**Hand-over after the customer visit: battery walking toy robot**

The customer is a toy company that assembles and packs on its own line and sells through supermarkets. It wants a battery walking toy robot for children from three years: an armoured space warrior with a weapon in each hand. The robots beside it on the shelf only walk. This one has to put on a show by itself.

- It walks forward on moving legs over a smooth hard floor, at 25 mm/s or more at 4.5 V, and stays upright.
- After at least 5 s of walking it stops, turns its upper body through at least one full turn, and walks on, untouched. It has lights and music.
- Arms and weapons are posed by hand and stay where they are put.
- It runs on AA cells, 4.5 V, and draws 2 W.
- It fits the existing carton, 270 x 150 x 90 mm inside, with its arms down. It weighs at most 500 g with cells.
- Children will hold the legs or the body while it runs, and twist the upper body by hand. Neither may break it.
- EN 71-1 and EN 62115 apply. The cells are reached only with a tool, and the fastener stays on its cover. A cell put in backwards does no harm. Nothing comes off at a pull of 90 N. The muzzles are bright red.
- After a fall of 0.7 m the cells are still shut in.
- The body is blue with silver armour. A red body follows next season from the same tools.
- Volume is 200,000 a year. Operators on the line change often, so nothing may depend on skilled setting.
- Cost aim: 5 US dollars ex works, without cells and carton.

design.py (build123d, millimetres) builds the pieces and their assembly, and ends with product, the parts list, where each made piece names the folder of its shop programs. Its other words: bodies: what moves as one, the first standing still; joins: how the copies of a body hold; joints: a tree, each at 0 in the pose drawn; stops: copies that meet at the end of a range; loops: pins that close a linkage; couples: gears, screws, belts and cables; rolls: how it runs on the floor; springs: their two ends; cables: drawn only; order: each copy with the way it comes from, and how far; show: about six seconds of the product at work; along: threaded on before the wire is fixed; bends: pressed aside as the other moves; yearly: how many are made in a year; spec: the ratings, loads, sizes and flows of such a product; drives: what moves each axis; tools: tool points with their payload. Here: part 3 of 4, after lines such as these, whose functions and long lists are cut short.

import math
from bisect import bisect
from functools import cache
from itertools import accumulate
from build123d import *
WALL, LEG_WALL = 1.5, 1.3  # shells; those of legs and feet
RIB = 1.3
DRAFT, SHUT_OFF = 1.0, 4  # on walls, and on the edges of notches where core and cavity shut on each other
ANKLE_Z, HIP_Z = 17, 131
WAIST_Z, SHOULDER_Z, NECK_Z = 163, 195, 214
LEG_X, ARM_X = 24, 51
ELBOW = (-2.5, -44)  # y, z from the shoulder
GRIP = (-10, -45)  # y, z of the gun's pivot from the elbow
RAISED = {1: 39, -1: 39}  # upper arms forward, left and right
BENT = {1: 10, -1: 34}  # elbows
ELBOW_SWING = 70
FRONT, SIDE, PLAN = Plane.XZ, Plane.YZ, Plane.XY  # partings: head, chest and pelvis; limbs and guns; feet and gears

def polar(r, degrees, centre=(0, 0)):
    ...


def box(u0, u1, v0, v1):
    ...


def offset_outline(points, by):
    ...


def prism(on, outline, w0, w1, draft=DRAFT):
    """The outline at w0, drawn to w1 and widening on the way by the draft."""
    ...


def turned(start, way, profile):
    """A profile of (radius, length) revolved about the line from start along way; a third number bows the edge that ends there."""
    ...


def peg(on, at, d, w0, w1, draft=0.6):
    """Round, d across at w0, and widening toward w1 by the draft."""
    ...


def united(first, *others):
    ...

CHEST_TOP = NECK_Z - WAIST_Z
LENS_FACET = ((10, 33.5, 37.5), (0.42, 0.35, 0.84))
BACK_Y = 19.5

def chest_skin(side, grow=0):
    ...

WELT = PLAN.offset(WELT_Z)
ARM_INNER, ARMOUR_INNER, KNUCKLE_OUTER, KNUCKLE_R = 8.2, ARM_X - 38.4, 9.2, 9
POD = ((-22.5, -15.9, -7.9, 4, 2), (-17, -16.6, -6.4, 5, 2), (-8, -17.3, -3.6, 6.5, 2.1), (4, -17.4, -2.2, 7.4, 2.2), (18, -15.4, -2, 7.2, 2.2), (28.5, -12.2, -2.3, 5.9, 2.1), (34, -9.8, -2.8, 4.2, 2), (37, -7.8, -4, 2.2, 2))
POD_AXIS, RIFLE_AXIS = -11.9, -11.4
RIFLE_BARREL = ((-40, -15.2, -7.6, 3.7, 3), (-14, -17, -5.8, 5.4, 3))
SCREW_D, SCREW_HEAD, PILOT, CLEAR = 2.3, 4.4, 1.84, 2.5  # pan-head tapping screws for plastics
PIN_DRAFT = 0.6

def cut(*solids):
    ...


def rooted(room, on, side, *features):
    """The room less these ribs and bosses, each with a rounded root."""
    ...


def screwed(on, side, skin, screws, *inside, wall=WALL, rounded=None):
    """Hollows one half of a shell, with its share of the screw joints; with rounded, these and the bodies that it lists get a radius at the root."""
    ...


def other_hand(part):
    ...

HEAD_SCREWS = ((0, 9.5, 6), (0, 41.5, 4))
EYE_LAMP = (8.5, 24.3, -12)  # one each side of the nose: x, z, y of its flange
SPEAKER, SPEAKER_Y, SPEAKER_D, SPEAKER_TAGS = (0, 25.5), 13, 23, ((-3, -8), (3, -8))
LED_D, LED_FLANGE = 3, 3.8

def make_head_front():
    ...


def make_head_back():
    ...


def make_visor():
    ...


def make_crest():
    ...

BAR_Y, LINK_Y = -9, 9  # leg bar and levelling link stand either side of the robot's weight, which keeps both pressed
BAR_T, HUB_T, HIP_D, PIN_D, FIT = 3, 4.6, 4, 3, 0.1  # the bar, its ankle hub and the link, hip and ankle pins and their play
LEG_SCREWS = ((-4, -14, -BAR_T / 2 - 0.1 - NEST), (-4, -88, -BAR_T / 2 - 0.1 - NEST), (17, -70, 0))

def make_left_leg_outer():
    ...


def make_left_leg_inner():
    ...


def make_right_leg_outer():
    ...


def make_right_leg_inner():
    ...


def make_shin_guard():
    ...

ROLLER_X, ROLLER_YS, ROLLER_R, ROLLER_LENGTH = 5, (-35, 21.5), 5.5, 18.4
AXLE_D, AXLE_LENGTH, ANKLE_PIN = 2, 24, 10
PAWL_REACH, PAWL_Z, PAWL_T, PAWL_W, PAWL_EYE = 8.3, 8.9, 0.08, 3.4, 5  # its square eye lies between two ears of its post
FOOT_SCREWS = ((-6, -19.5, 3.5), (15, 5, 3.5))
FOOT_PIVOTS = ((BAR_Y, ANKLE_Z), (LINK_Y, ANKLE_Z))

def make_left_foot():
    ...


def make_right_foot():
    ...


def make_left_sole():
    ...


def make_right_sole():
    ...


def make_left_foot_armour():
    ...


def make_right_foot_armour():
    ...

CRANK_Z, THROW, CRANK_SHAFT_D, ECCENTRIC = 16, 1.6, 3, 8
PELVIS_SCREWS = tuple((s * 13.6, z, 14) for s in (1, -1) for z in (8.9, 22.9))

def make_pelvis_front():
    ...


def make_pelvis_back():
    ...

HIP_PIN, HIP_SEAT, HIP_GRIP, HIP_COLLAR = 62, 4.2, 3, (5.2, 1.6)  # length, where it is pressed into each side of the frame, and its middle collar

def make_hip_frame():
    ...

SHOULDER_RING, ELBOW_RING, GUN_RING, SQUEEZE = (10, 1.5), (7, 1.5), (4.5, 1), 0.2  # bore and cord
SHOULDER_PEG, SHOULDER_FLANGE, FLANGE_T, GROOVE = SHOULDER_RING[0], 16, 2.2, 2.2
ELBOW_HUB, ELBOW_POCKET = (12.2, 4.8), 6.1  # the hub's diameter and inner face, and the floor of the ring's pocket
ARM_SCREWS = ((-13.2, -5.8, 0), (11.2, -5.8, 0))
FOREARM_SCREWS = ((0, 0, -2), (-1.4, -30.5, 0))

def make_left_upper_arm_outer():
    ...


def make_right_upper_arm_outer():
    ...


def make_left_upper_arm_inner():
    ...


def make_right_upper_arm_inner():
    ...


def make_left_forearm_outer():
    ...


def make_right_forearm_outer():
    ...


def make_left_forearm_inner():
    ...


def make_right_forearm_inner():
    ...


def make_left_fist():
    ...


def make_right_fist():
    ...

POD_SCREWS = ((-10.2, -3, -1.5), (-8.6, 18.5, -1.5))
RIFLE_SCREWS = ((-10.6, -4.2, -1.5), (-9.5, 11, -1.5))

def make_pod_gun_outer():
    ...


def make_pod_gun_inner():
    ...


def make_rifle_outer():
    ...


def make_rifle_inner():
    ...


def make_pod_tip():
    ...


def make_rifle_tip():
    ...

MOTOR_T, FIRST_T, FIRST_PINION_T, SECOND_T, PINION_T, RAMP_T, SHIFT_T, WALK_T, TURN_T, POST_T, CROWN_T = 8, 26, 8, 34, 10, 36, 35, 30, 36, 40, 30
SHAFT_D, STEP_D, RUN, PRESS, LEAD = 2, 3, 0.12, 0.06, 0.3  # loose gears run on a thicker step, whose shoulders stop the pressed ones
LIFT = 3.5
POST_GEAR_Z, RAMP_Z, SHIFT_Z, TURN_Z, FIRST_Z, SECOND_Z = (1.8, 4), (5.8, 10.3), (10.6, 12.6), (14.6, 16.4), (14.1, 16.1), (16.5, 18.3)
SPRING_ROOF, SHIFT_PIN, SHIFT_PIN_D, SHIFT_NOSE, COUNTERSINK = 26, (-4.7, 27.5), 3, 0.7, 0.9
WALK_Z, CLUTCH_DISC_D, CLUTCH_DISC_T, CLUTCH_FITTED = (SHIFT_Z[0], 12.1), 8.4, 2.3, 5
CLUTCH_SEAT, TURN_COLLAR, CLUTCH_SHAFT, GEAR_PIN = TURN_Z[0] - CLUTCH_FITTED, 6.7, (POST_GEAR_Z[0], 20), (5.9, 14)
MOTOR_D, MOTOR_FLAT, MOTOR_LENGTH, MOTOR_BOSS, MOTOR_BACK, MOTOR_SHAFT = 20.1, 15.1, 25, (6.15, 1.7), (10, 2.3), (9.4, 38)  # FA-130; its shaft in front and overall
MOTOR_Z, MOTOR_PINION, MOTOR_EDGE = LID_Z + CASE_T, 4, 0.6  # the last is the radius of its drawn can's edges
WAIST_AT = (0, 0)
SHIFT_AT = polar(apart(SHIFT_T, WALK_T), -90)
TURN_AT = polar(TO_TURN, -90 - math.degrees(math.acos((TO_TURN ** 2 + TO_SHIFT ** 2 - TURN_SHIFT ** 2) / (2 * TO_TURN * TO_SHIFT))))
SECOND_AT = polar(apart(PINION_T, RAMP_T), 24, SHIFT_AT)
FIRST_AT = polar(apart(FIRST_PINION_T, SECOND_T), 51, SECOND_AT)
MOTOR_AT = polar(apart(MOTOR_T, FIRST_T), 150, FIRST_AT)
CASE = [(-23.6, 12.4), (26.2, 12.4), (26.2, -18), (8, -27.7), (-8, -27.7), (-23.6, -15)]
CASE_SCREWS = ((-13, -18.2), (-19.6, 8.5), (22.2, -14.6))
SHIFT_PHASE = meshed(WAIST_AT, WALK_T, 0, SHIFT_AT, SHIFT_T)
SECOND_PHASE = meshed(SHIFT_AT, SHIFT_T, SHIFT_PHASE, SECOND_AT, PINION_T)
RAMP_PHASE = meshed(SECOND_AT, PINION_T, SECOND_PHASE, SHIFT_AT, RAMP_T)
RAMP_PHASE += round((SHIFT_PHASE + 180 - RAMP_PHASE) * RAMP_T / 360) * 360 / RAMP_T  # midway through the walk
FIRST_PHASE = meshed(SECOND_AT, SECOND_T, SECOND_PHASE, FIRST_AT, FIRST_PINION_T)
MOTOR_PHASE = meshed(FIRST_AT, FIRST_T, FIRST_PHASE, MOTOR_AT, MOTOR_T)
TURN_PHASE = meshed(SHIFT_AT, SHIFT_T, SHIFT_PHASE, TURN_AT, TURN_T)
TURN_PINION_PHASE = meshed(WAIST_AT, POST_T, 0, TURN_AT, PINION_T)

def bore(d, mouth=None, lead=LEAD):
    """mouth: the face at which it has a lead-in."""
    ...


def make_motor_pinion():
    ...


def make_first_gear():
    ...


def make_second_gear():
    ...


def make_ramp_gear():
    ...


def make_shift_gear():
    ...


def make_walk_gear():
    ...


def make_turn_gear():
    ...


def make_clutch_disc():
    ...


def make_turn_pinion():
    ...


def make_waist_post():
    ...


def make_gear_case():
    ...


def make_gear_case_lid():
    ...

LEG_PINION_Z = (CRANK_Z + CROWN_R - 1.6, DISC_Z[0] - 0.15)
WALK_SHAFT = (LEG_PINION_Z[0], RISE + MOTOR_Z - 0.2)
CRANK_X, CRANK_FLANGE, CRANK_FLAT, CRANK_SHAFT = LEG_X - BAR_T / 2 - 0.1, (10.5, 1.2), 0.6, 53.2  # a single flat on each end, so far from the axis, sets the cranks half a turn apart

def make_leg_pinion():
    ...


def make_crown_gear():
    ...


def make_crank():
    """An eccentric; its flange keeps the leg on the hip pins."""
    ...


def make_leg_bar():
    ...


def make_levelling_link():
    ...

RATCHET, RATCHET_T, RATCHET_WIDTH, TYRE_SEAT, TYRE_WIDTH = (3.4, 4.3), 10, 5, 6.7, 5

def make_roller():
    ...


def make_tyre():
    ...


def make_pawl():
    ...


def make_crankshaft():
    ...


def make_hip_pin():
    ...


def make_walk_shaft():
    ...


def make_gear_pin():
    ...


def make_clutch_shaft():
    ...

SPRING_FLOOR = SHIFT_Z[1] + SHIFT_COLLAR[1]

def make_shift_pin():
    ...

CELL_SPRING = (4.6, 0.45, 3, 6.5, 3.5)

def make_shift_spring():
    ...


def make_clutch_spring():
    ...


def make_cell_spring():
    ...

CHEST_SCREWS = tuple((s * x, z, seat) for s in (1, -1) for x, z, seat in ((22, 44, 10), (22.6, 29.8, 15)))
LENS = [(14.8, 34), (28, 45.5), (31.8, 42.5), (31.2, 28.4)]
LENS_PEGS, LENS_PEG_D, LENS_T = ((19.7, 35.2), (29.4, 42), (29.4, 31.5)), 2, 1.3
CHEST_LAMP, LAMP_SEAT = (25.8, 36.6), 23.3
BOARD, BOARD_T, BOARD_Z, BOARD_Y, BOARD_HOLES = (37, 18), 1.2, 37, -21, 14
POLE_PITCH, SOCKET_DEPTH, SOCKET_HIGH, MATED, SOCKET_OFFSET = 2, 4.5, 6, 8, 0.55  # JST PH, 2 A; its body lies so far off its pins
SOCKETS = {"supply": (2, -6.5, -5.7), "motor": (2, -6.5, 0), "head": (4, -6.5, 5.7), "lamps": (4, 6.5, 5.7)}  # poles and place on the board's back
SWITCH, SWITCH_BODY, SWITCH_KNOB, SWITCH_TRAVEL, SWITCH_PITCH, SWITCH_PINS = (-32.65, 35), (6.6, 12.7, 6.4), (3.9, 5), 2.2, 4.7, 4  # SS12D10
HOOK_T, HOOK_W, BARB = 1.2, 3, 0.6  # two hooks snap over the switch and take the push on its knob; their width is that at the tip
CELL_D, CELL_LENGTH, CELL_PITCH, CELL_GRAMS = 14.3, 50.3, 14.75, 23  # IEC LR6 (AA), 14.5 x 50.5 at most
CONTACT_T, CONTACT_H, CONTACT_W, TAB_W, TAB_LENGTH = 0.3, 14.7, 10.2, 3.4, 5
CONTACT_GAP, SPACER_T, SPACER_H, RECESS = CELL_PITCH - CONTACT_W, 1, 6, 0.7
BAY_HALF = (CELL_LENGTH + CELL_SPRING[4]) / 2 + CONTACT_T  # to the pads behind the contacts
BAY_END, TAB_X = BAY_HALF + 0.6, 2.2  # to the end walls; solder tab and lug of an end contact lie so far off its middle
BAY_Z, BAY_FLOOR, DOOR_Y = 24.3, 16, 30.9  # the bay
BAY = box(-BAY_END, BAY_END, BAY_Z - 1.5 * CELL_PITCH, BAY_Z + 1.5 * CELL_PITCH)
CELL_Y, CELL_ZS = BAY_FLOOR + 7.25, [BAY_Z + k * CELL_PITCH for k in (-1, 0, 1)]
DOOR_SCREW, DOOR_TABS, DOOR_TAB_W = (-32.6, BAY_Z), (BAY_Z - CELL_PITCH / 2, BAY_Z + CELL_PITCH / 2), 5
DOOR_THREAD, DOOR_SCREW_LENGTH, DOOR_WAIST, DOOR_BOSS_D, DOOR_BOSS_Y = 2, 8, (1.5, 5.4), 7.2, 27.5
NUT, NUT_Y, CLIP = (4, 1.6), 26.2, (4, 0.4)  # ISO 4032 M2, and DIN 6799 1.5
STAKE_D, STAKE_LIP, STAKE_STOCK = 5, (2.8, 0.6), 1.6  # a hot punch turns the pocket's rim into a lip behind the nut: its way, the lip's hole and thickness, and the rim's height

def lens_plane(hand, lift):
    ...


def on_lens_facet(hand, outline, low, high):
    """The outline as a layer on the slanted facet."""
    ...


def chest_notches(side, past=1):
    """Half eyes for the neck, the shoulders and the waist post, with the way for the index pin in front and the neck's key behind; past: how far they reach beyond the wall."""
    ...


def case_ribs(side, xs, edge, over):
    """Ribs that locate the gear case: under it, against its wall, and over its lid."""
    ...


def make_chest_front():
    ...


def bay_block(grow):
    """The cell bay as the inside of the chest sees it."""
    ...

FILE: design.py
def door_windows(x0, x1):
    return [prism(SIDE, box(DOOR_Y - 1.3, DOOR_Y + 0.1, z - DOOR_TAB_W / 2 - 0.15, z + DOOR_TAB_W / 2 + 0.15), x0, x1) for z in DOOR_TABS]


def hexagon(at, across):
    return [polar(across / math.sqrt(3), 60 * k, at) for k in range(6)]


def hook_wide(outline):
    """The side view of a hook or its window, as wide as the hook, which tapers to its tip."""
    (x, z), tip = SWITCH, BACK_Y - WALL - SWITCH_BODY[2] - 2
    return prism(SIDE, outline, x - HOOK_W, x + HOOK_W, 0) & prism(FRONT, box(x - HOOK_W / 2, x + HOOK_W / 2, z - 10, z + 10), -tip, -BACK_Y - 2, SHUT_OFF)


def hook_windows():
    """Through the back wall, up to the barbs."""
    (_, z), (_, long, high) = SWITCH, SWITCH_BODY
    barb, face = BACK_Y - WALL - high - 0.05, long / 2 + 0.1
    outline = [(barb, face), (barb, face - 0.9), (BACK_Y + 1, face - 0.9 - (BACK_Y + 1 - barb) * math.tan(math.radians(SHUT_OFF))), (BACK_Y + 1, face)]
    return [hook_wide([(y, z + s * v) for y, v in outline]) for s in (1, -1)]


@cache
def chest_back_blank():
    """As moulded, with the nut's pocket open."""
    (sx, sz), (sw, sl, sh), knob = SWITCH, SWITCH_BODY, SWITCH_KNOB[0] / 2 + 0.15
    inside, (dx, dz) = BACK_Y - WALL, DOOR_SCREW
    with BuildPart() as chest:
        add(chest_skin(-1))
        with BuildSketch(FRONT.offset(-6)):
            Polygon(*offset_outline(BAY, WALL + 0.1), align=None)
            fillet(vertices(), 2.2)
        extrude(amount=6 - DOOR_Y - WALL, taper=PIN_DRAFT)
        add(peg(FRONT, DOOR_SCREW, DOOR_BOSS_D, -DOOR_Y, 1 - BACK_Y))
        shelf = prism(FRONT, box(13, 16, top := MOTOR_Z + MOTOR_LENGTH + 0.15, top + RIB), -5.5, 1 - BAY_FLOOR, PIN_DRAFT)  # it keeps the motor down in its cradle
        screwed(FRONT, -1, chest_skin, CHEST_SCREWS, bay_block(WALL), shelf, *case_ribs(-1, (-14.5,), CASE[0][1], True), *case_ribs(-1, (16,), CASE[0][1], False))
        bay = bay_block(0)
        ribs = [prism(FRONT, box(-18, 18, z - 0.6, z + 0.6), -BAY_FLOOR - 3.2, 0.5 - BAY_FLOOR) for z in (BAY_Z - CELL_PITCH / 2, BAY_Z + CELL_PITCH / 2)]  # between the cells
        cut(rooted(bay.fillet(BAY_END - BAY_HALF, bay.edges().sort_by(Axis.Y)[:8]), FRONT, -1, *ribs).solid())
        # Each contact stands between a pad on the end wall and a lip at either edge, which is hollowed to clear the cell.
        pads = [prism(FRONT, box(s * (BAY_HALF + 0.12), s * (BAY_END + 0.6), z - 2.5, z + 2.5), -BAY_FLOOR - 11, 0.5 - BAY_FLOOR, PIN_DRAFT) for s in (1, -1) for z in CELL_ZS]
        edges, cells = [BAY[0][1] + k * CELL_PITCH for k in range(4)], [peg(SIDE, (CELL_Y, z), CELL_PITCH + 0.15, -30, 30, 0) for z in CELL_ZS]
        span = lambda z, half: (max(z - half, edges[0] - 0.5), min(z + half, edges[-1] + 0.5))
        lips = [prism(FRONT, box(s * (BAY_HALF - 1.6), s * (BAY_HALF - CONTACT_T - 0.1), *span(z, 3)), -BAY_FLOOR - 4, 0.5 - BAY_FLOOR, 0).cut(*cells) for s in (1, -1) for z in edges]
        beside = CONTACT_W / 2 + 0.2
        spacers = [box(s * (BAY_HALF - CONTACT_T - RECESS), s * (BAY_END + 0.4), z + t * beside, z + t * (beside + SPACER_T)) for s in (1, -1) for z in CELL_ZS for t in (1, -1)]
        add([*pads, *lips, *(prism(FRONT, o, -BAY_FLOOR - SPACER_H, 0.5 - BAY_FLOOR, PIN_DRAFT) for o in spacers)])
        slot = TAB_X + TAB_W / 2 + 0.3
        cut(*(prism(FRONT, box(s * (BAY_HALF - 1), s * (BAY_HALF + 0.02), z - slot, z + slot), -BAY_FLOOR - 0.1, WALL + 0.1 - BAY_FLOOR, 0) for s in (1, -1) for z in CELL_ZS[::2]))  # slots for their lugs and tabs
        cut(prism(FRONT, box(-BAY_END - 3, 1 - BAY_END, BAY[0][1] - 0.15, BAY[2][1] + 0.15), -DOOR_Y, -40), *door_windows(BAY_END - 1, BAY_END + 3))  # the door slides in from the right
        way = DOOR_THREAD / 2 + 0.25  # a step for the clip, and a way for the undone screw, both open to the side
        cut(prism(FRONT, box(dx - 6, dx + CLIP[0] / 2 + 0.3, dz - 5, dz + 5), CLIP[1] + 0.05 - DOOR_Y, -DOOR_Y - 1), prism(FRONT, box(dx - 6, dx + way, dz - way, dz + way), -DOOR_BOSS_Y, -DOOR_Y - 1))
        cut(peg(FRONT, DOOR_SCREW, DOOR_THREAD + 0.3, -DOOR_Y, -inside, 0), prism(FRONT, hexagon(DOOR_SCREW, NUT[0] - PRESS), -NUT_Y, -inside, 0), prism(FRONT, hexagon(DOOR_SCREW, NUT[0] + 0.1), NUT[1] + 0.2 - NUT_Y, 0.5 - inside))
        cut(peg(FRONT, DOOR_SCREW, STAKE_D, NUT[1] + STAKE_STOCK - NUT_Y, 0.5 - inside))
        cut(prism(FRONT, box(sx - sw / 2 - 0.05, sx + sw / 2 + 0.05, sz - sl / 2 - 0.1, sz + sl / 2 + 0.1), -inside, -5, PIN_DRAFT))  # the switch's pocket
        for s in (1, -1):
            face, tip = sl / 2 + 0.1, inside - sh - 0.05
            hook = [(inside + 0.5, face), (tip, face), (tip, face - BARB), (tip - 0.3, face - BARB), (tip - 1.5, face + 0.2), (tip - 1.5, face + HOOK_T), (inside + 0.5, face + HOOK_T + 0.08)]
            add(hook_wide([(y, sz + s * z) for y, z in hook]))
        cut(prism(FRONT, box(sx - knob, sx + knob, sz - knob - SWITCH_TRAVEL / 2, sz + knob + SWITCH_TRAVEL / 2), 0.5 - inside, -BACK_Y - 1, 0), *hook_windows())
        cut(*chest_notches(-1))
    return chest.part


def make_chest_back():
    (hole, thick), back = STAKE_LIP, NUT[1] - NUT_Y
    with BuildPart() as chest:
        add(chest_back_blank())
        cut(peg(FRONT, DOOR_SCREW, STAKE_D, back + thick, back + STAKE_STOCK, 0))
        add(peg(FRONT, DOOR_SCREW, STAKE_D + 0.5, back, back + thick, 0).cut(peg(FRONT, DOOR_SCREW, hole, back - 1, back + 1, 0)))
    return chest.part


def make_battery_door():
    with BuildPart() as door:
        with BuildSketch(FRONT.offset(-DOOR_Y)):
            Polygon(*box(-BAY_END - 1.3, BAY_END, BAY[0][1], BAY[2][1]), align=None)
            with Locations((DOOR_SCREW[0] + 2, DOOR_SCREW[1])):
                SlotCenterToCenter(4, 7)
            with Locations(DOOR_SCREW):
                Circle(DOOR_THREAD / 2 + 0.1, mode=Mode.SUBTRACT)
        extrude(amount=-WALL)
        add([prism(FRONT, box(BAY_END - 2.5, BAY_END + 1.3, z - DOOR_TAB_W / 2, z + DOOR_TAB_W / 2), 1.2 - DOOR_Y, -DOOR_Y, 0) for z in DOOR_TABS])
    return door.part


def lens_depth(x, z):
    (x0, z0, w0), (dx, dz, dw) = LENS_FACET
    return w0 - ((x - x0) * dx + (z - z0) * dz) / dw


@cache
def chest_lens():
    with BuildPart() as lens:
        add(on_lens_facet(1, LENS, 0.04, LENS_T))
        lines = [*(box(x, x + 0.5, 26, 48) for x in range(18, 32, 2)), *(box(12, 34, z, z + 0.5) for z in range(30, 45, 2))]  # diffusing grid
        cut(*united(*(prism(FRONT, o, 42, 15, 0) for o in lines)).split(lens_plane(1, LENS_T - 0.2)).solids())
        add([peg(FRONT, (x, z), LENS_PEG_D, lens_depth(x, z) + 0.7, lens_depth(x, z) - 2.6, 0).split(lens_plane(1, 0.6), Keep.BOTTOM) for x, z in LENS_PEGS])
    return lens.part


def make_left_chest_lens():
    return chest_lens()


def make_right_chest_lens():
    return other_hand(chest_lens())


# ---------------------------------------------------------------- electrics
def contact_top(x):
    """The upper edge of a contact over one cell, cut back for the door's tabs."""
    w, h = CONTACT_W / 2, CONTACT_H / 2
    return [(x + w, h - 3), (x + w - 3, h), (x + 3 - w, h), (x - w, h - 3)]


CONTACT_R, TAB_END = 0.4, -CONTACT_H / 2 - TAB_LENGTH
LUG_BEND, LUG_R, LUG_HOOK = -CONTACT_H / 2 - WALL, 0.3, 1.8  # each contact's lug passes the bay's floor and is bent over behind it
LUG_END = LUG_BEND - math.pi / 2 * (LUG_R + CONTACT_T / 2) - LUG_HOOK


def tab(x, end, width=TAB_W):
    return [(x + s * width / 2, y) for s, y in ((-1, -CONTACT_H / 2), (-1, end), (1, end), (1, -CONTACT_H / 2))]


BRIDGE_NOTCH = tab(0, SPACER_H + 0.4 - CONTACT_H / 2, CONTACT_GAP)  # it straddles two spacers
BRIDGE = [(-(CELL_PITCH + CONTACT_W) / 2, -CONTACT_H / 2), *BRIDGE_NOTCH, *tab(CELL_PITCH / 2, LUG_END), ((CELL_PITCH + CONTACT_W) / 2, -CONTACT_H / 2), *contact_top(CELL_PITCH / 2), *contact_top(-CELL_PITCH / 2)]
END_CONTACT = [(-CONTACT_W / 2, -CONTACT_H / 2), *tab(-TAB_X, TAB_END), *tab(TAB_X, LUG_END), (CONTACT_W / 2, -CONTACT_H / 2), *contact_top(0)]
TAB_HOLE = (1.2, (-TAB_X, TAB_END + TAB_W / 2))


def contact(outline, *holes):
    with BuildPart() as plate:
        with BuildSketch():
            Polygon(*outline, align=None)
            fillet(vertices(), CONTACT_R)
            for d, at in holes:
                with Locations(at):
                    Circle(d / 2, mode=Mode.SUBTRACT)
        extrude(amount=CONTACT_T)
    return plate.part


def bent_over(blank, x):
    """The contact as it stands in the bay, with its lug at x."""
    root, outer = (LUG_BEND, CONTACT_T + LUG_R), CONTACT_T + LUG_R
    with BuildPart() as plate:
        add(blank)
        cut(prism(PLAN, box(x - TAB_W / 2 - 0.2, x + TAB_W / 2 + 0.2, LUG_END - 1, LUG_BEND), -1, 1, 0))
        with BuildSketch(SIDE.offset(x)):
            with Locations(root):
                Circle(outer)
                Circle(LUG_R, mode=Mode.SUBTRACT)
                Rectangle(outer, outer, align=(Align.MAX, Align.MAX), mode=Mode.INTERSECT)
            with Locations((LUG_BEND - LUG_R, outer)):
                Rectangle(CONTACT_T, LUG_HOOK, align=(Align.MAX, Align.MIN))
        extrude(amount=TAB_W / 2, both=True)
    return plate.part


def make_bridge_contact():
    return bent_over(contact(BRIDGE), CELL_PITCH / 2)


def make_end_contact():
    return bent_over(contact(END_CONTACT, TAB_HOLE), TAB_X)


def make_board():
    with BuildPart() as board:
        with BuildSketch():
            Rectangle(*BOARD)
            with GridLocations(2 * BOARD_HOLES, 1, 2, 1):
                Circle(CLEAR / 2, mode=Mode.SUBTRACT)
        extrude(amount=BOARD_T)
    return board.part


# ---------------------------------------------------------------- bought parts
def make_screw(length=8):
    with BuildPart() as screw:
        add(turned((0, 0, 0), (0, 0, 1), [(0, -length), (0.25, -length), (SCREW_D / 2, 1.84 - length), (SCREW_D / 2, 0), (SCREW_HEAD / 2, 0), (SCREW_HEAD / 2, 1.1), (1.45, 1.9), (0, 1.9)]))
        with BuildSketch(PLAN.offset(1.9)):
            Rectangle(2.2, 0.5)
            Rectangle(0.5, 2.2)
        extrude(amount=-1, mode=Mode.SUBTRACT)
    return screw.part


def make_short_screw():
    return make_screw(6)


def make_door_screw():
    r, (waist, long) = DOOR_THREAD / 2, DOOR_WAIST
    with BuildPart() as screw:
        add(turned((0, 0, 0), (0, 0, 1), [(0, -DOOR_SCREW_LENGTH), (r - 0.25, -DOOR_SCREW_LENGTH), (r, 0.25 - DOOR_SCREW_LENGTH), (r, -long), (waist / 2, -long), (waist / 2, 0), (2, 0), (2, 0.7), (1.2, 1.6), (0, 1.6)]))
        with BuildSketch(PLAN.offset(1.6)):
            Rectangle(2, 0.5)
            Rectangle(0.5, 2)
        extrude(amount=-1, mode=Mode.SUBTRACT)
    return screw.part


def make_door_nut():
    with BuildPart() as nut:
        add(prism(PLAN, hexagon((0, 0), NUT[0]), 0, NUT[1], 0))
        bore(DOOR_THREAD)
    return nut.part


def make_door_clip():
    with BuildPart() as clip:
        with BuildSketch():
            Circle(CLIP[0] / 2)
            Circle(DOOR_WAIST[0] / 2, mode=Mode.SUBTRACT)
            Polygon((0, -0.64), (0.5, -0.64), (2, -1), (2, 1), (0.5, 0.64), (0, 0.64), align=None, mode=Mode.SUBTRACT)
        extrude(amount=CLIP[1])
    return clip.part


def o_ring(bore, cord):
    with BuildPart() as seal:
        Torus((bore + cord) / 2, cord / 2)
    return seal.part


def make_shoulder_ring():
    return o_ring(*SHOULDER_RING)


def make_elbow_ring():
    return o_ring(*ELBOW_RING)


def make_gun_ring():
    return o_ring(*GUN_RING)


def dowel(d, length):
    with BuildPart() as pin:
        Cylinder(d / 2, length, align=(Align.CENTER, Align.CENTER, Align.MIN))
        chamfer(pin.edges().filter_by(GeomType.CIRCLE), d / 10)
    return pin.part


def make_ankle_pin():
    return dowel(PIN_D, ANKLE_PIN)


def make_axle():
    return dowel(AXLE_D, AXLE_LENGTH)


MOTOR_TAG = 7.5


def make_motor():
    with BuildPart() as motor:
        with BuildSketch():
            Circle(MOTOR_D / 2)
            Rectangle(MOTOR_FLAT, 2 * MOTOR_D, mode=Mode.INTERSECT)
            fillet(vertices(), MOTOR_EDGE + 0.1)
        extrude(amount=-MOTOR_LENGTH)
        fillet(motor.edges().group_by(Axis.Z)[-1], MOTOR_EDGE)
        add([peg(PLAN, (0, 0), MOTOR_BOSS[0], 0, MOTOR_BOSS[1], 0), peg(PLAN, (0, 0), MOTOR_BACK[0], -MOTOR_LENGTH, -MOTOR_LENGTH - MOTOR_BACK[1], 0)])
        add([prism(PLAN, box(-1, 1, s * MOTOR_TAG - 0.2, s * MOTOR_TAG + 0.2), -MOTOR_LENGTH, -MOTOR_LENGTH - 1.8, 0) for s in (1, -1)])
        bore(SHAFT_D + 0.06)
    return motor.part


def make_motor_shaft():
    with BuildPart() as rotor:
        add(peg(PLAN, (0, 0), SHAFT_D, MOTOR_SHAFT[0], MOTOR_SHAFT[0] - MOTOR_SHAFT[1], 0))
    return rotor.part


def make_cell():
    with BuildPart() as cell:
        r = CELL_D / 2
        add(turned((0, 0, 0), (0, 0, 1), [(0, 0), (r - 0.4, 0), (r, 0.5), (r, 48.6), (r - 0.4, 49.1), (2.55, 49.1), (2.55, CELL_LENGTH), (0, CELL_LENGTH)]))
    return cell.part


def make_led():
    with BuildPart() as led:
        add(turned((0, 0, 0), (0, 0, 1), [(0, 0), (LED_FLANGE / 2, 0), (LED_FLANGE / 2, 1), (LED_D / 2, 1), (LED_D / 2, 3.66), (0, 5.16, 0.44)]))
        add([prism(PLAN, box(s, s * 1.5, -0.25, 0.25), 0, -4, 0) for s in (1, -1)])
    return led.part


def make_speaker():
    with BuildPart() as speaker:
        r = SPEAKER_D / 2
        add(turned((0, 0, 0), (0, 0, 1), [(0, 1.2), (r - 1.5, 0.4), (r - 1.5, 0), (r, 0), (r, 2.2), (5.5, 2.8), (5.5, 4.8), (0, 4.8)]))
        add([prism(PLAN, box(x - 1, x + 1, y - 0.75, y + 0.75), 1.5, 3.4, 0) for x, y in SPEAKER_TAGS])
    return speaker.part


def make_switch():
    (wide, long, high), knob = SWITCH_BODY, SWITCH_KNOB[0]
    with BuildPart() as body:
        Box(wide, long, high, align=(Align.CENTER, Align.CENTER, Align.MAX))
        with Locations((0, 0, -high)):
            with GridLocations(1, SWITCH_PITCH, 1, 3):
                Box(1.2, 0.6, SWITCH_PINS, align=(Align.CENTER, Align.CENTER, Align.MAX))
        Box(knob + 0.1, knob + SWITCH_TRAVEL, 2, align=(Align.CENTER, Align.CENTER, Align.MAX), mode=Mode.SUBTRACT)
    return body.part


def make_switch_slider():
    knob, high = SWITCH_KNOB
    with BuildPart() as slider:
        with Locations((0, 0, -1.95)):
            Box(knob, knob, high + 1.95, align=(Align.CENTER, Align.CENTER, Align.MIN))
    return slider.part


def plug_body(poles, tight=0):
    """What goes into the socket, with the rib that keys it."""
    half, deep = (POLE_PITCH * poles + tight) / 2 + 0.4, SOCKET_DEPTH / 2
    return [prism(PLAN, outline, 1.2, MATED, 0) for outline in (box(-half, half, 0.55 - deep, deep - 0.55), box(-half + 1.4, half - 1.4, 0, deep))]


def socket(poles):
    with BuildPart() as housing:
        Box(POLE_PITCH * poles + 1.9, SOCKET_DEPTH, SOCKET_HIGH, align=(Align.CENTER, Align.CENTER, Align.MIN))
        cut(*plug_body(poles))
    return housing.part


def plug(poles):
    with BuildPart() as housing:
        add(plug_body(poles, PRESS))
        with Locations((0, 0, MATED)):
            Box(POLE_PITCH * poles + 1.8, SOCKET_DEPTH, 1, align=(Align.CENTER, Align.CENTER, Align.MAX))
    return housing.part


def make_two_pole_socket():
    return socket(2)


def make_four_pole_socket():
    return socket(4)


def make_two_pole_plug():
    return plug(2)


def make_four_pole_plug():
    return plug(4)


# ---------------------------------------------------------------- places of the links
HIP, CHEST, HEAD = Pos(0, 0, HIP_Z), Pos(0, 0, WAIST_Z), Pos(0, 0, NECK_Z)
THIGH = {s: Pos(s * LEG_X, 0, HIP_Z) for s in (1, -1)}
SHOE = {s: Pos(s * LEG_X, 0, 0) for s in (1, -1)}
UPPER = {s: Pos(s * ARM_X, 0, SHOULDER_Z) * Rot(-RAISED[s], 0, 0) for s in (1, -1)}
LOWER = {s: UPPER[s] * Pos(0, *ELBOW) * Rot(-BENT[s], 0, 0) for s in (1, -1)}
GUN = {s: LOWER[s] * Pos(0, *GRIP) for s in (1, -1)}

X, Y, Z = (1, 0, 0), (0, 1, 0), (0, 0, 1)
HANDS = {1: "left", -1: "right"}


def facing(at, way, x_dir=None):
    return Location(Plane(at, x_dir=x_dir, z_dir=way))


def screws_in(link, on, screws, hand=1, grip=WALL):
    """Where the heads bear, for screws (u, v, seat)."""
    spots = [on.from_local_coords((u, v, seat - grip)) for u, v, seat in screws]
    return [link * facing((hand * p.X, p.Y, p.Z), (-hand * on.z_dir.X, -on.z_dir.Y, -on.z_dir.Z)) for p in spots]


def upright(at, z, phase=0):
    return CHEST * Pos(*at, z) * Rot(0, 0, phase)


def on_end_wall(hand, y, z, inset=0):
    return CHEST * facing((hand * (BAY_HALF - inset), y, z), (-hand, 0, 0), (0, 0, hand))


def on_board(poles):
    return [CHEST * facing((x, BOARD_Y, BOARD_Z + z + SOCKET_OFFSET), Y, X) for count, x, z in SOCKETS.values() if count == poles]


CRANK_LINE = Vector(0, -BAR_Y, CRANK_Z).normalized()
ROLLERS = [Pos(s * (LEG_X + ROLLER_X), y, ROLLER_R) * facing((0, 0, 0), (-1, 0, 0), Z) for s in HANDS for y in ROLLER_YS]
PAWLS = [Pos(s * (LEG_X + ROLLER_X), y + PAWL_REACH, PAWL_Z) for s in HANDS for y in ROLLER_YS]
CONTACT_Y = BAY_FLOOR + CONTACT_H / 2
CELL_ENDS = list(zip((1, -1, 1), CELL_ZS))  # the end at which each cell has its minus

if __name__ == "__main__":
    screw, short_screw = make_screw(), make_short_screw()
    shin_guard, leg_bar, link, crank, hip_pin, ankle_pin = make_shin_guard(), make_leg_bar(), make_levelling_link(), make_crank(), make_hip_pin(), make_ankle_pin()
    roller, tyre, axle, pawl, gear_pin, hip_frame = make_roller(), make_tyre(), make_axle(), make_pawl(), make_gear_pin(), make_hip_frame()
    two_pole_socket, four_pole_socket, two_pole_plug, four_pole_plug = make_two_pole_socket(), make_four_pole_socket(), make_two_pole_plug(), make_four_pole_plug()
    cell, cell_spring, bridge, end_contact, led = make_cell(), make_cell_spring(), make_bridge_contact(), make_end_contact(), make_led()
    clutch_disc, clutch_spring, shoulder_ring, elbow_ring, gun_ring = make_clutch_disc(), make_clutch_spring(), make_shoulder_ring(), make_elbow_ring(), make_gun_ring()
    assembly = Compound(children=[
        HIP * make_pelvis_front(),  # Pelvis front-1
        HIP * make_pelvis_back(),  # Pelvis back-1
        CHEST * make_waist_post(),  # Waist post-1
        *[HIP * Rot(0, 0, a) * hip_frame for a in (0, 180)],  # Hip frame
        *[HIP * facing((-HIP_PIN / 2, y, 0), X) * hip_pin for y in (BAR_Y, LINK_Y)],  # Hip pin
        HIP * facing((-CRANK_SHAFT / 2, 0, CRANK_Z), X, CRANK_LINE) * make_crankshaft(),  # Crankshaft-1
        HIP * facing((0, 0, CRANK_Z), X, Z) * make_crown_gear(),  # Crown gear-1
        *[HIP * facing((s * CRANK_X, 0, CRANK_Z), (s, 0, 0), CRANK_LINE * s) * crank for s in HANDS],  # Crank
        HIP * Pos(0, 0, WALK_SHAFT[0]) * make_walk_shaft(),  # Walk shaft-1
        HIP * Pos(0, 0, LEG_PINION_Z[0]) * make_leg_pinion(),  # Leg pinion-1
        THIGH[1] * make_left_leg_outer(),  # Left leg outer-1
        THIGH[1] * make_left_leg_inner(),  # Left leg inner-1
        THIGH[-1] * make_right_leg_outer(),  # Right leg outer-1
        THIGH[-1] * make_right_leg_inner(),  # Right leg inner-1
        *[THIGH[s] * shin_guard for s in HANDS],  # Shin guard
        *[THIGH[s] * Location(SIDE) * leg_bar for s in HANDS],  # Leg bar
        *[THIGH[s] * Location(SIDE) * Pos(LINK_Y, 0) * link for s in HANDS],  # Levelling link
        SHOE[1] * make_left_foot(),  # Left foot-1
        SHOE[1] * make_left_sole(),  # Left sole-1
        SHOE[1] * make_left_foot_armour(),  # Left foot armour-1
        SHOE[-1] * make_right_foot(),  # Right foot-1
        SHOE[-1] * make_right_sole(),  # Right sole-1
        SHOE[-1] * make_right_foot_armour(),  # Right foot armour-1
        *[SHOE[s] * facing((-ANKLE_PIN / 2, *at), X) * ankle_pin for s in HANDS for at in FOOT_PIVOTS],  # Ankle pin
        *[place * roller for place in ROLLERS],  # Roller
        *[place * Pos(0, 0, s * (RATCHET_WIDTH + TYRE_WIDTH) / 2) * tyre for place in ROLLERS for s in (-1, 1)],  # Tyre
        *[place * Pos(0, 0, -AXLE_LENGTH / 2) * axle for place in ROLLERS],  # Axle
        *[place * pawl for place in PAWLS],  # Pawl
        CHEST * make_gear_case(),  # Gear case-1
        CHEST * make_gear_case_lid(),  # Gear case lid-1
        upright(MOTOR_AT, MOTOR_Z) * Rot(180, 0, 0) * make_motor(),  # Motor-1
        upright(MOTOR_AT, MOTOR_Z) * Rot(180, 0, 0) * make_motor_shaft(),  # Motor shaft-1
        upright(MOTOR_AT, FIRST_Z[0] - 0.3, MOTOR_PHASE) * make_motor_pinion(),  # Motor pinion-1
        upright(FIRST_AT, FIRST_Z[0], FIRST_PHASE) * make_first_gear(),  # First gear-1
        upright(SECOND_AT, SECOND_Z[0], SECOND_PHASE) * make_second_gear(),  # Second gear-1
        *[upright(at, GEAR_PIN[0]) * gear_pin for at in (FIRST_AT, SECOND_AT)],  # Gear pin
        upright(SHIFT_AT, RAMP_Z[0], RAMP_PHASE) * make_ramp_gear(),  # Ramp gear-1
        upright(SHIFT_AT, SHIFT_Z[0], SHIFT_PHASE) * make_shift_gear(),  # Shift gear-1
        upright(SHIFT_AT, SHIFT_PIN[0]) * make_shift_pin(),  # Shift pin-1
        upright(SHIFT_AT, SPRING_FLOOR) * make_shift_spring(),  # Shift spring-1
        upright(WAIST_AT, WALK_Z[1]) * Rot(180, 0, 0) * make_walk_gear(),  # Walk gear-1

        upright(TURN_AT, TURN_Z[0], TURN_PHASE) * make_turn_gear(),  # Turn gear-1
        upright(TURN_AT, TURN_Z[1], TURN_PHASE) * clutch_disc,  # Clutch disc-1
        upright(WAIST_AT, WALK_Z[0]) * Rot(180, 0, 0) * clutch_disc,  # Clutch disc-2
        upright(TURN_AT, CLUTCH_SEAT) * clutch_spring,  # Clutch spring-1
        upright(WAIST_AT, WALK_Z[1]) * clutch_spring,  # Clutch spring-2
        upright(TURN_AT, CLUTCH_SHAFT[0]) * make_clutch_shaft(),  # Clutch shaft-1
        upright(TURN_AT, POST_GEAR_Z[0], TURN_PINION_PHASE) * make_turn_pinion(),  # Turn pinion-1
        CHEST * make_chest_front(),  # Chest front-1
        CHEST * make_chest_back(),  # Chest back-1
        CHEST * make_battery_door(),  # Battery door-1
        CHEST * facing((DOOR_SCREW[0], DOOR_Y + WALL, DOOR_SCREW[1]), Y) * make_door_screw(),  # Door screw-1
        CHEST * facing((DOOR_SCREW[0], DOOR_Y - CLIP[1], DOOR_SCREW[1]), Y, X) * make_door_clip(),  # Door clip-1
        CHEST * facing((DOOR_SCREW[0], NUT_Y - NUT[1], DOOR_SCREW[1]), Y, X) * make_door_nut(),  # Door nut-1
        CHEST * make_left_chest_lens(),  # Left chest lens-1
        CHEST * make_right_chest_lens(),  # Right chest lens-1
        *[on_end_wall(s, CONTACT_Y, BAY_Z + s * CELL_PITCH / 2) * bridge for s in (-1, 1)],  # Bridge contact
        *[on_end_wall(s, CONTACT_Y, BAY_Z - s * CELL_PITCH) * end_contact for s in (1, -1)],  # End contact
        *[on_end_wall(s, CELL_Y, z, CONTACT_T) * cell_spring for s, z in CELL_ENDS],  # Cell spring
        *[on_end_wall(s, CELL_Y, z, CONTACT_T + CELL_SPRING[4]) * cell for s, z in CELL_ENDS],  # Cell
        CHEST * Pos(0, BOARD_Y, BOARD_Z) * Location(FRONT) * make_board(),  # Board-1
        *[place * two_pole_socket for place in on_board(2)],  # Two pole socket
        *[place * four_pole_socket for place in on_board(4)],  # Four pole socket
        *[place * two_pole_plug for place in on_board(2)],  # Two pole plug
        *[place * four_pole_plug for place in on_board(4)],  # Four pole plug
        HEAD * Pos(SPEAKER[0], SPEAKER_Y, SPEAKER[1]) * Location(FRONT) * make_speaker(),  # Speaker-1
        CHEST * facing((SWITCH[0], BACK_Y - WALL, SWITCH[1]), Y, X) * make_switch(),  # Switch-1
        CHEST * facing((SWITCH[0], BACK_Y - WALL, SWITCH[1] + SWITCH_TRAVEL / 2), Y, X) * make_switch_slider(),  # Switch slider-1
        *[CHEST * Pos(s * CHEST_LAMP[0], 1 - LAMP_SEAT, CHEST_LAMP[1]) * Location(FRONT) * led for s in HANDS],  # LED
        *[HEAD * Pos(s * EYE_LAMP[0], EYE_LAMP[2], EYE_LAMP[1]) * Location(FRONT) * led for s in HANDS],  # LED
        HEAD * make_head_front(),  # Head front-1
        HEAD * make_head_back(),  # Head back-1
        HEAD * make_visor(),  # Visor-1
        HEAD * make_crest(),  # Crest-1
        UPPER[1] * make_left_upper_arm_outer(),  # Left upper arm outer-1
        UPPER[1] * make_left_upper_arm_inner(),  # Left upper arm inner-1
        UPPER[-1] * make_right_upper_arm_outer(),  # Right upper arm outer-1
        UPPER[-1] * make_right_upper_arm_inner(),  # Right upper arm inner-1
        LOWER[1] * make_left_forearm_outer(),  # Left forearm outer-1
        LOWER[1] * make_left_forearm_inner(),  # Left forearm inner-1
        LOWER[-1] * make_right_forearm_outer(),  # Right forearm outer-1
        LOWER[-1] * make_right_forearm_inner(),  # Right forearm inner-1
        LOWER[1] * make_left_fist(),  # Left fist-1
        LOWER[-1] * make_right_fist(),  # Right fist-1
        *[UPPER[s] * facing((-s * (ARMOUR_INNER + GROOVE / 2), 0, 0), X) * shoulder_ring for s in HANDS],  # Shoulder ring
        *[UPPER[s] * facing((-s * (ELBOW_POCKET + 0.9), *ELBOW), X) * elbow_ring for s in HANDS],  # Elbow ring
        *[GUN[s] * facing((0, -0.2 - WALL / 2, 0), Y) * gun_ring for s in HANDS],  # Gun ring
        GUN[1] * make_rifle_outer(),  # Rifle outer-1
        GUN[1] * make_rifle_inner(),  # Rifle inner-1
        GUN[1] * Pos(0, RIFLE_AXIS, RIFLE_BARREL[0][0]) * make_rifle_tip(),  # Rifle tip-1
        GUN[-1] * make_pod_gun_outer(),  # Pod gun outer-1
        GUN[-1] * make_pod_gun_inner(),  # Pod gun inner-1
        GUN[-1] * Pos(0, POD_AXIS, POD[0][0]) * make_pod_tip(),  # Pod tip-1
        *[place * screw for place in screws_in(HIP, FRONT, PELVIS_SCREWS)],  # Screw
        *[place * screw for place in screws_in(CHEST, FRONT, CHEST_SCREWS)],  # Screw
        *[place * screw for place in screws_in(HEAD, FRONT, HEAD_SCREWS)],  # Screw
        *[upright(at, MOTOR_Z) * screw for at in CASE_SCREWS],  # Screw
        *[place * screw for s in HANDS for place in screws_in(THIGH[s], SIDE, LEG_SCREWS, s)],  # Screw
        *[place * screw for s in HANDS for place in screws_in(SHOE[s], WELT, FOOT_SCREWS, s)],  # Screw
        *[place * screw for s in HANDS for place in screws_in(UPPER[s], SIDE, ARM_SCREWS, s)],  # Screw
        *[place * screw for s in HANDS for place in screws_in(LOWER[s], SIDE, FOREARM_SCREWS, s)],  # Screw
        *[place * short_screw for s, at in ((1, RIFLE_SCREWS), (-1, POD_SCREWS)) for place in screws_in(GUN[s], SIDE, at, s)],  # Short screw
        *[place * Pos(0, 0, PAWL_T) * short_screw for place in PAWLS],  # Short screw
        *[CHEST * facing((s * BOARD_HOLES, BOARD_Y, BOARD_Z), Y) * short_screw for s in HANDS],  # Short screw
    ])


# ---------------------------------------------------------------- the product
def made(material, finish, *names, **more):
    return {name: {"folder": name.lower().replace(" ", "_"), "material": material, "finish": finish, **more} for name in names}


def pair(*names):
    return [f"{hand} {name}" for name in names for hand in ("Left", "Right")]


def copies(name, first, count=1):
    return [f"{name}-{k}" for k in range(first, first + count)]


def spot(link, *at):
    return [round(v, 2) for v in (link * Pos(*at)).position]


def along(link, *way):
    return [round(v, 4) for v in (link * Pos(*way)).position - link.position]


def put(names, way=None, travel=30, **more):
    return {"put": [names] if isinstance(names, str) else names, **({"from": list(way), "travel": travel} if way else {}), **more}


def hinge(name, on, moves, at, axis, **more):
    return {"name": name, "type": "hinge", "on": on, "moves": moves, "at": at, "axis": list(axis), **more}


UP, DOWN, AHEAD, BEHIND = Z, (0, 0, -1), (0, -1, 0), Y
GUN_NAMES = {1: "Rifle", -1: "Pod gun"}
TIP_NAMES = {1: "Rifle tip-1", -1: "Pod tip-1"}
HIP_SWING = [round(s * math.degrees(math.asin(THROW / math.hypot(BAR_Y, CRANK_Z))), 1) for s in (-1, 1)]
POD_SWING = (-120, 122)  # until the pod gun meets the forearm
bodies, joins, joints, loops, stops, limb_steps = {}, [], [], [], [], []
for k, (s, hand) in enumerate(HANDS.items()):
    of = lambda name: f"{hand.title()} {name}-1"
    out, inward, gun = (s, 0, 0), (-s, 0, 0), GUN_NAMES[s]
    bar, strut, guard, pins = f"Leg bar-{k + 1}", f"Levelling link-{k + 1}", f"Shin guard-{k + 1}", copies("Ankle pin", 1 + 2 * k, 2)
    leg_screws, foot_screws, arm_screws, forearm_screws = copies("Screw", 14 + 3 * k, 3), copies("Screw", 20 + 2 * k, 2), copies("Screw", 24 + 2 * k, 2), copies("Screw", 28 + 2 * k, 2)
    gun_screws, pawl_screws, pawls = copies("Short screw", 1 + 2 * k, 2), copies("Short screw", 5 + 2 * k, 2), copies("Pawl", 1 + 2 * k, 2)
    shoulder_ring, elbow_ring, gun_ring = (f"{name} ring-{k + 1}" for name in ("Shoulder", "Elbow", "Gun"))
    bodies |= {f"{hand} leg": [of("leg outer"), of("leg inner"), guard, bar, *leg_screws], f"{hand} link": [strut],
               f"{hand} foot": [of("foot"), of("sole"), of("foot armour"), *pins, *copies("Axle", 1 + 2 * k, 2), *pawls, *pawl_screws, *foot_screws],
               f"{hand} upper arm": [of("upper arm outer"), of("upper arm inner"), shoulder_ring, elbow_ring, *arm_screws], f"{hand} forearm": [of("forearm outer"), of("forearm inner"), of("fist"), gun_ring, *forearm_screws],
               f"{hand} gun": [f"{gun} outer-1", f"{gun} inner-1", TIP_NAMES[s], *gun_screws]}
    joins += [[guard, of("leg outer"), "glue"], [guard, of("leg inner"), "glue"], [of("foot armour"), of("foot"), "glue"], [TIP_NAMES[s], f"{gun} outer-1", "glue"], [of("chest lens"), "Chest front-1", "glue"], [f"LED-{k + 1}", "Chest front-1", "glue"], [f"LED-{k + 3}", "Visor-1", "glue"],
              [f"Crank-{k + 1}", "Crankshaft-1", "press"], *([pin, f"Hip frame-{k + 1}", "press"] for pin in copies("Hip pin", 1, 2))]
    straight = [BENT[s] - ELBOW_SWING, BENT[s]]
    joints += [hinge(f"{hand} hip", "pelvis", f"{hand} leg", spot(THIGH[s], 0, BAR_Y, 0), X, range=HIP_SWING), hinge(f"{hand} link", "pelvis", f"{hand} link", spot(THIGH[s], 0, LINK_Y, 0), X, range=HIP_SWING),
               hinge(f"{hand} ankle", f"{hand} leg", f"{hand} foot", spot(SHOE[s], 0, *FOOT_PIVOTS[0]), X, range=HIP_SWING),
               hinge(f"{hand} shoulder", "chest", f"{hand} upper arm", spot(UPPER[s], -s * (ARMOUR_INNER + 1), 0, 0), X, holds_by=[shoulder_ring, "Chest front-1"]),
               hinge(f"{hand} elbow", f"{hand} upper arm", f"{hand} forearm", spot(LOWER[s], 0, 0, 0), X, range=straight, holds_by=[of("forearm inner"), elbow_ring]),
               hinge(f"{hand} gun", f"{hand} forearm", f"{hand} gun", spot(GUN[s], 0, -1, 0), along(GUN[s], 0, -1, 0), holds_by=[gun_ring, f"{gun} outer-1"], **({"range": POD_SWING} if s < 0 else {}))]
    stops += [{"joint": f"{hand} elbow", "at": end, "between": [of("forearm outer"), of("upper arm outer")]} for end in straight]
    loops += [{"between": [f"{hand} leg", "crank"], "type": "slot", "at": spot(THIGH[s] * Pos(0, 0, CRANK_Z), *CRANK_LINE * (s * THROW)), "axis": X, "along": along(HIP, *CRANK_LINE)}, {"between": [f"{hand} link", f"{hand} foot"], "at": spot(SHOE[s], 0, *FOOT_PIVOTS[1]), "axis": X}]
    for j, end in enumerate(("toe", "heel")):
        n = 2 * k + j + 1
        name, tyres = f"{hand} {end} roller", copies("Tyre", 2 * n - 1, 2)
        bodies[name] = [f"Roller-{n}", *tyres]
        joins += [[t, f"Roller-{n}", "press"] for t in tyres]
        joints.append(hinge(name, f"{hand} foot", name, spot(ROLLERS[n - 1], 0, 0, 0), X))
        limb_steps.append({"group": name, "steps": [put(f"Roller-{n}"), put(tyres[0], X, 10), put(tyres[1], (-1, 0, 0), 10), put(f"Axle-{n}", X)]})
    limb_steps += [
        {"group": f"{hand} bar", "steps": [put(bar), put(pins[0], X, 10)]}, {"group": f"{hand} strut", "steps": [put(strut), put(pins[1], X, 10)]},
        {"group": f"{hand} leg", "steps": [put(of("sole")), put(f"@{hand} toe roller", UP), put(f"@{hand} heel roller", UP), put(pawls, UP), put(pawl_screws, UP), put(f"@{hand} strut", UP), put(f"@{hand} bar", UP), put(of("foot"), UP, 160),
                                           put(foot_screws, DOWN), put(of("foot armour"), UP), put(of("leg outer"), out), put(of("leg inner"), inward), put(leg_screws, inward), put(guard, AHEAD)]},
        {"group": f"{hand} upper arm", "steps": [put(of("upper arm outer")), put(of("upper arm inner"), inward), put(arm_screws, inward), put(shoulder_ring, inward, 10), put(elbow_ring, inward, 10)]},
        {"group": f"{hand} fist", "steps": [put(of("fist")), put(gun_ring, along(GUN[s], 0, -1, 0), 10)]},
        {"group": f"{hand} hand", "steps": [put(f"{gun} outer-1"), put(f"@{hand} fist", inward), put(TIP_NAMES[s], inward), put(f"{gun} inner-1", inward), put(gun_screws, inward)]},
        {"group": f"{hand} arm", "steps": [put(of("forearm outer")), put(f"@{hand} upper arm", inward, 40), put(f"@{hand} hand", inward), put(of("forearm inner"), inward), put(forearm_screws, inward)]}]


def pole(name, k):
    """Where lead k enters that plug."""
    count, x, z = SOCKETS[name]
    return x + POLE_PITCH * (k - (count - 1) / 2), BOARD_Y + MATED, BOARD_Z + z


def wire(colour, leave, *points, arrive=AHEAD):
    """A lead in the chest's heights, which leaves its terminal and meets the next one those ways."""
    ways = [leave, *((Vector(b) - Vector(a)).normalized() for a, b in zip(points, points[2:])), arrive]
    return {"d": 0.8, "finish": f"{colour} plastic", "through": [["chest", spot(CHEST, *p), [round(v, 3) for v in way]] for p, way in zip(points, ways)]}


END_X, END_Y = BAY_HALF - CONTACT_T / 2, CONTACT_Y - CONTACT_H / 2 - TAB_LENGTH
SWITCH_TIP, LAMP_TIP, EYE_TIP, TAG_Z = BACK_Y - WALL - SWITCH_BODY[2] - SWITCH_PINS, 5 - LAMP_SEAT, EYE_LAMP[2] + 4, MOTOR_Z + MOTOR_LENGTH + 1.1
EYE_Z = CHEST_TOP + EYE_LAMP[1]
MOTOR_NAME, SWITCH_NAME = "size 130 brushed DC motor 4.5 V 1.7 W, 8000 rpm at 1 mN m", "slide switch SS12D10 2 A 125 V"
PLUGS = {"supply": "Two pole plug-1", "motor": "Two pole plug-2", "head": "Four pole plug-1", "lamps": "Four pole plug-2"}
HEADERS = [name.replace("plug", "socket") for name in PLUGS.values()]

product = {
    "name": "Walking toy robot",
    "yearly": 200000,
    "pieces": {
        **made("ABS", "#1450c8 plastic", "Head front", "Head back", *pair("leg outer", "leg inner", "foot", "sole", "upper arm outer", "upper arm inner", "forearm outer", "forearm inner")),
        **made("ABS", "#d2d4d8 paint", "Chest back", set=True),
        **made("ABS", "#d2d4d8 paint", "Crest", "Chest front", "Battery door", "Pelvis front", "Pelvis back", "Shin guard", *pair("foot armour", "fist")),
        **made("ABS", "black plastic", "Rifle outer", "Rifle inner", "Pod gun outer", "Pod gun inner", "Levelling link"),
        **made("PS", "#c8102e clear plastic", "Visor", "Rifle tip", "Pod tip", *pair("chest lens")),
        **made("ABS", "#e6dfc0 plastic", "Gear case", "Gear case lid", "Hip frame"),
        **made("acetal (POM)", "white plastic", "Motor pinion", "First gear", "Second gear", "Ramp gear", "Shift gear", "Walk gear", "Turn gear", "Clutch disc", "Turn pinion", "Leg pinion", "Crown gear", "Crank", "Roller"),
        **made("acetal (POM)", "black plastic", "Waist post", "Leg bar"),
        **made("rubber NR", "black rubber", "Tyre"),
        **made("cold-heading steel C10C", "nickel", "Clutch shaft", "Gear pin"),
        **made("bolt steel 23MnB4", "nickel", "Crankshaft", "Hip pin", "Walk shaft", "Shift pin"),
        **made("stainless steel 304", "stainless steel", "Shift spring", "Clutch spring"),
        **made("spring steel", "nickel", "Cell spring"),
        **made("stainless spring steel 301", "stainless steel", "Pawl", flexible=True),
        **made("steel DC01", "nickel", "End contact", "Bridge contact", set=True),
        **made("FR4", "green plastic", "Board"),
        "Screw": {"bought": f"TAPPING {SCREW_D}x8"},
        "Short screw": {"bought": f"TAPPING {SCREW_D}x6"},
        "Door screw": {"bought": f"captive pan head screw M{DOOR_THREAD} x {DOOR_SCREW_LENGTH}, waisted to {DOOR_WAIST[0]}", "material": "steel", "finish": "zinc steel", "grams": 0.25,
                       "threads": [{"male": True, "d": DOOR_THREAD, "pitch": 0.4, "from": [0, 0, -DOOR_WAIST[1]], "to": [0, 0, -DOOR_SCREW_LENGTH]}]},
        "Door clip": {"bought": f"DIN6799 {DOOR_WAIST[0]}"},
        "Door nut": {"bought": f"ISO4032 M{DOOR_THREAD}"},
        "Ankle pin": {"bought": f"ISO2338 {PIN_D}x{ANKLE_PIN}"},
        "Axle": {"bought": f"ISO2338 {AXLE_D}x{AXLE_LENGTH}"},
        **{f"{name} ring": {"bought": f"ORING {bore}x{cord}"} for name, (bore, cord) in (("Shoulder", SHOULDER_RING), ("Elbow", ELBOW_RING), ("Gun", GUN_RING))},
        "Cell": {"bought": "CELL AA", "grams": CELL_GRAMS},
        "LED": {"bought": "LED 3", "finish": "#c8102e clear plastic"},
        "Motor": {"bought": MOTOR_NAME, "material": "steel", "finish": "zinc steel", "grams": 16},
        "Motor shaft": {"bought": MOTOR_NAME, "material": "steel", "finish": "steel", "grams": 0.9},
        "Speaker": {"bought": "speaker 23 mm 8 ohm 0.25 W", "material": "steel", "finish": "zinc steel", "grams": 3.5},
        "Switch": {"bought": SWITCH_NAME, "material": "steel", "finish": "zinc steel", "grams": 1.2},
        "Switch slider": {"bought": SWITCH_NAME, "material": "PA6", "finish": "black plastic", "grams": 0.15},
        **{f"{name} pole socket": {"bought": f"JST B{n}B-PH-K-S socket 2 A", "material": "PA6", "finish": "white plastic", "grams": 0.06 * n} for name, n in (("Two", 2), ("Four", 4))},
        **{f"{name} pole plug": {"bought": f"JST PHR-{n} plug with crimp contacts 2 A", "material": "PA6", "finish": "white plastic", "grams": 0.06 * n} for name, n in (("Two", 2), ("Four", 4))},
    },
    "bodies": {
        "pelvis": ["Pelvis front-1", "Pelvis back-1", "Waist post-1", *copies("Hip frame", 1, 2), *copies("Hip pin", 1, 2), *copies("Screw", 1, 4)],
        "chest": ["Chest front-1", "Chest back-1", "Battery door-1", "Left chest lens-1", "Right chest lens-1", "Head front-1", "Head back-1", "Visor-1", "Crest-1", "Gear case-1", "Gear case lid-1", "Motor-1", "Shift spring-1", "Board-1", "Speaker-1", "Switch-1",
                  *copies("Gear pin", 1, 2), *copies("Bridge contact", 1, 2), *copies("End contact", 1, 2), *copies("Cell spring", 1, 3), *copies("Cell", 1, 3), *copies("LED", 1, 4), *copies("Screw", 5, 9), *copies("Short screw", 9, 2),
                  "Door screw-1", "Door clip-1", "Door nut-1", *HEADERS, *PLUGS.values()],
        "crank": ["Crankshaft-1", "Crown gear-1", "Crank-1", "Crank-2"],
        "walk shaft": ["Walk shaft-1", "Walk gear-1", "Clutch disc-2", "Clutch spring-2", "Leg pinion-1"],
        "rotor": ["Motor shaft-1", "Motor pinion-1"],
        "first gear": ["First gear-1"],
        "second gear": ["Second gear-1"],
        "ramp gear": ["Ramp gear-1"],
        "shift gear": ["Shift gear-1", "Shift pin-1"],
        "turn shaft": ["Clutch shaft-1", "Turn gear-1", "Clutch disc-1", "Clutch spring-1", "Turn pinion-1"],
        "slider": ["Switch slider-1"],
        **bodies,
    },
    "joins": [
        ["Visor-1", "Head front-1", "glue"], ["Crest-1", "Head front-1", "glue"], ["Speaker-1", "Head back-1", "glue"], ["Switch-1", "Chest back-1", "snap"], ["Chest back-1", "Door nut-1", "stake"],
        *([header, "Board-1", "solder"] for header in HEADERS), *([name, header, "press"] for name, header in zip(PLUGS.values(), HEADERS)),
        ["Cell spring-1", "End contact-1", "solder"], ["Cell spring-2", "Bridge contact-1", "solder"], ["Cell spring-3", "Bridge contact-2", "solder"],
        ["Motor-1", "Gear case lid-1", "press"], ["Motor pinion-1", "Motor shaft-1", "press"], ["Gear pin-1", "Gear case-1", "press"], ["Gear pin-2", "Gear case-1", "press"], ["Shift gear-1", "Shift pin-1", "press"],
        ["Clutch disc-2", "Walk shaft-1", "press"], ["Leg pinion-1", "Walk shaft-1", "press"], ["Turn pinion-1", "Clutch shaft-1", "press"], ["Clutch disc-1", "Clutch shaft-1", "press"], ["Crown gear-1", "Crankshaft-1", "press"],
        *joins,
    ],
    "joints": [
        hinge("waist", "pelvis", "chest", spot(CHEST, 0, 0, 1), Z, after={"shift.slide": LIFT}),
        hinge("stride", "pelvis", "crank", spot(HIP, 0, 0, CRANK_Z), X),
        hinge("walk shaft", "pelvis", "walk shaft", spot(CHEST, 0, 0, 0), Z),
        {"name": "shift", "type": "turn-slide", "on": "chest", "moves": "shift gear", "at": spot(CHEST, *SHIFT_AT, SHIFT_Z[0]), "axis": Z, "range": [0, LIFT]},
        *(hinge(name, "chest", name, spot(CHEST, *at, z), Z) for name, at, z in (("ramp gear", SHIFT_AT, RAMP_Z[0]), ("second gear", SECOND_AT, SECOND_Z[0]), ("first gear", FIRST_AT, FIRST_Z[0]), ("rotor", MOTOR_AT, MOTOR_Z), ("turn shaft", TURN_AT, TURN_Z[0]))),
        {"name": "switch", "type": "slide", "on": "chest", "moves": "slider", "at": spot(CHEST, SWITCH[0], BACK_Y - WALL, SWITCH[1] + SWITCH_TRAVEL / 2), "axis": Z, "range": [-SWITCH_TRAVEL, 0]},
        *joints,
    ],
    "loops": loops,
    "stops": [*stops, {"joint": "right gun", "at": POD_SWING[0], "between": ["Pod gun outer-1", "Right forearm outer-1"]}, {"joint": "right gun", "at": POD_SWING[1], "between": ["Pod gun inner-1", "Right forearm inner-1"]}],
    "couples": [
        {"follows": "walk shaft", "drive": "stride", "ratio": -CROWN_T / PINION_T, "between": ["Leg pinion-1", "Crown gear-1"]},
        {"follows": "shift.turn", "drive": "walk shaft", "ratio": -WALK_T / SHIFT_T, "between": ["Shift gear-1", "Walk gear-1"]},
        {"follows": "second gear", "drive": "shift.turn", "ratio": -SHIFT_T / PINION_T, "between": ["Second gear-1", "Shift gear-1"]},
        {"follows": "ramp gear", "drive": "second gear", "ratio": -PINION_T / RAMP_T, "between": ["Ramp gear-1", "Second gear-1"]},
        {"follows": "first gear", "drive": "second gear", "ratio": -SECOND_T / FIRST_PINION_T, "between": ["First gear-1", "Second gear-1"]},
        {"follows": "rotor", "drive": "first gear", "ratio": -FIRST_T / MOTOR_T, "between": ["Motor pinion-1", "First gear-1"]},
        {"follows": "turn shaft", "drive": "waist", "ratio": POST_T / PINION_T, "between": ["Turn pinion-1", "Waist post-1"]},
    ],
    "springs": [{"copy": "Shift spring-1", "from": ["shift gear", spot(CHEST, *SHIFT_AT, SPRING_FLOOR)], "to": ["chest", spot(CHEST, *SHIFT_AT, SPRING_ROOF)]}],
    "bends": [[f"Pawl-{n}", f"Roller-{n}"] for n in range(1, 5)],
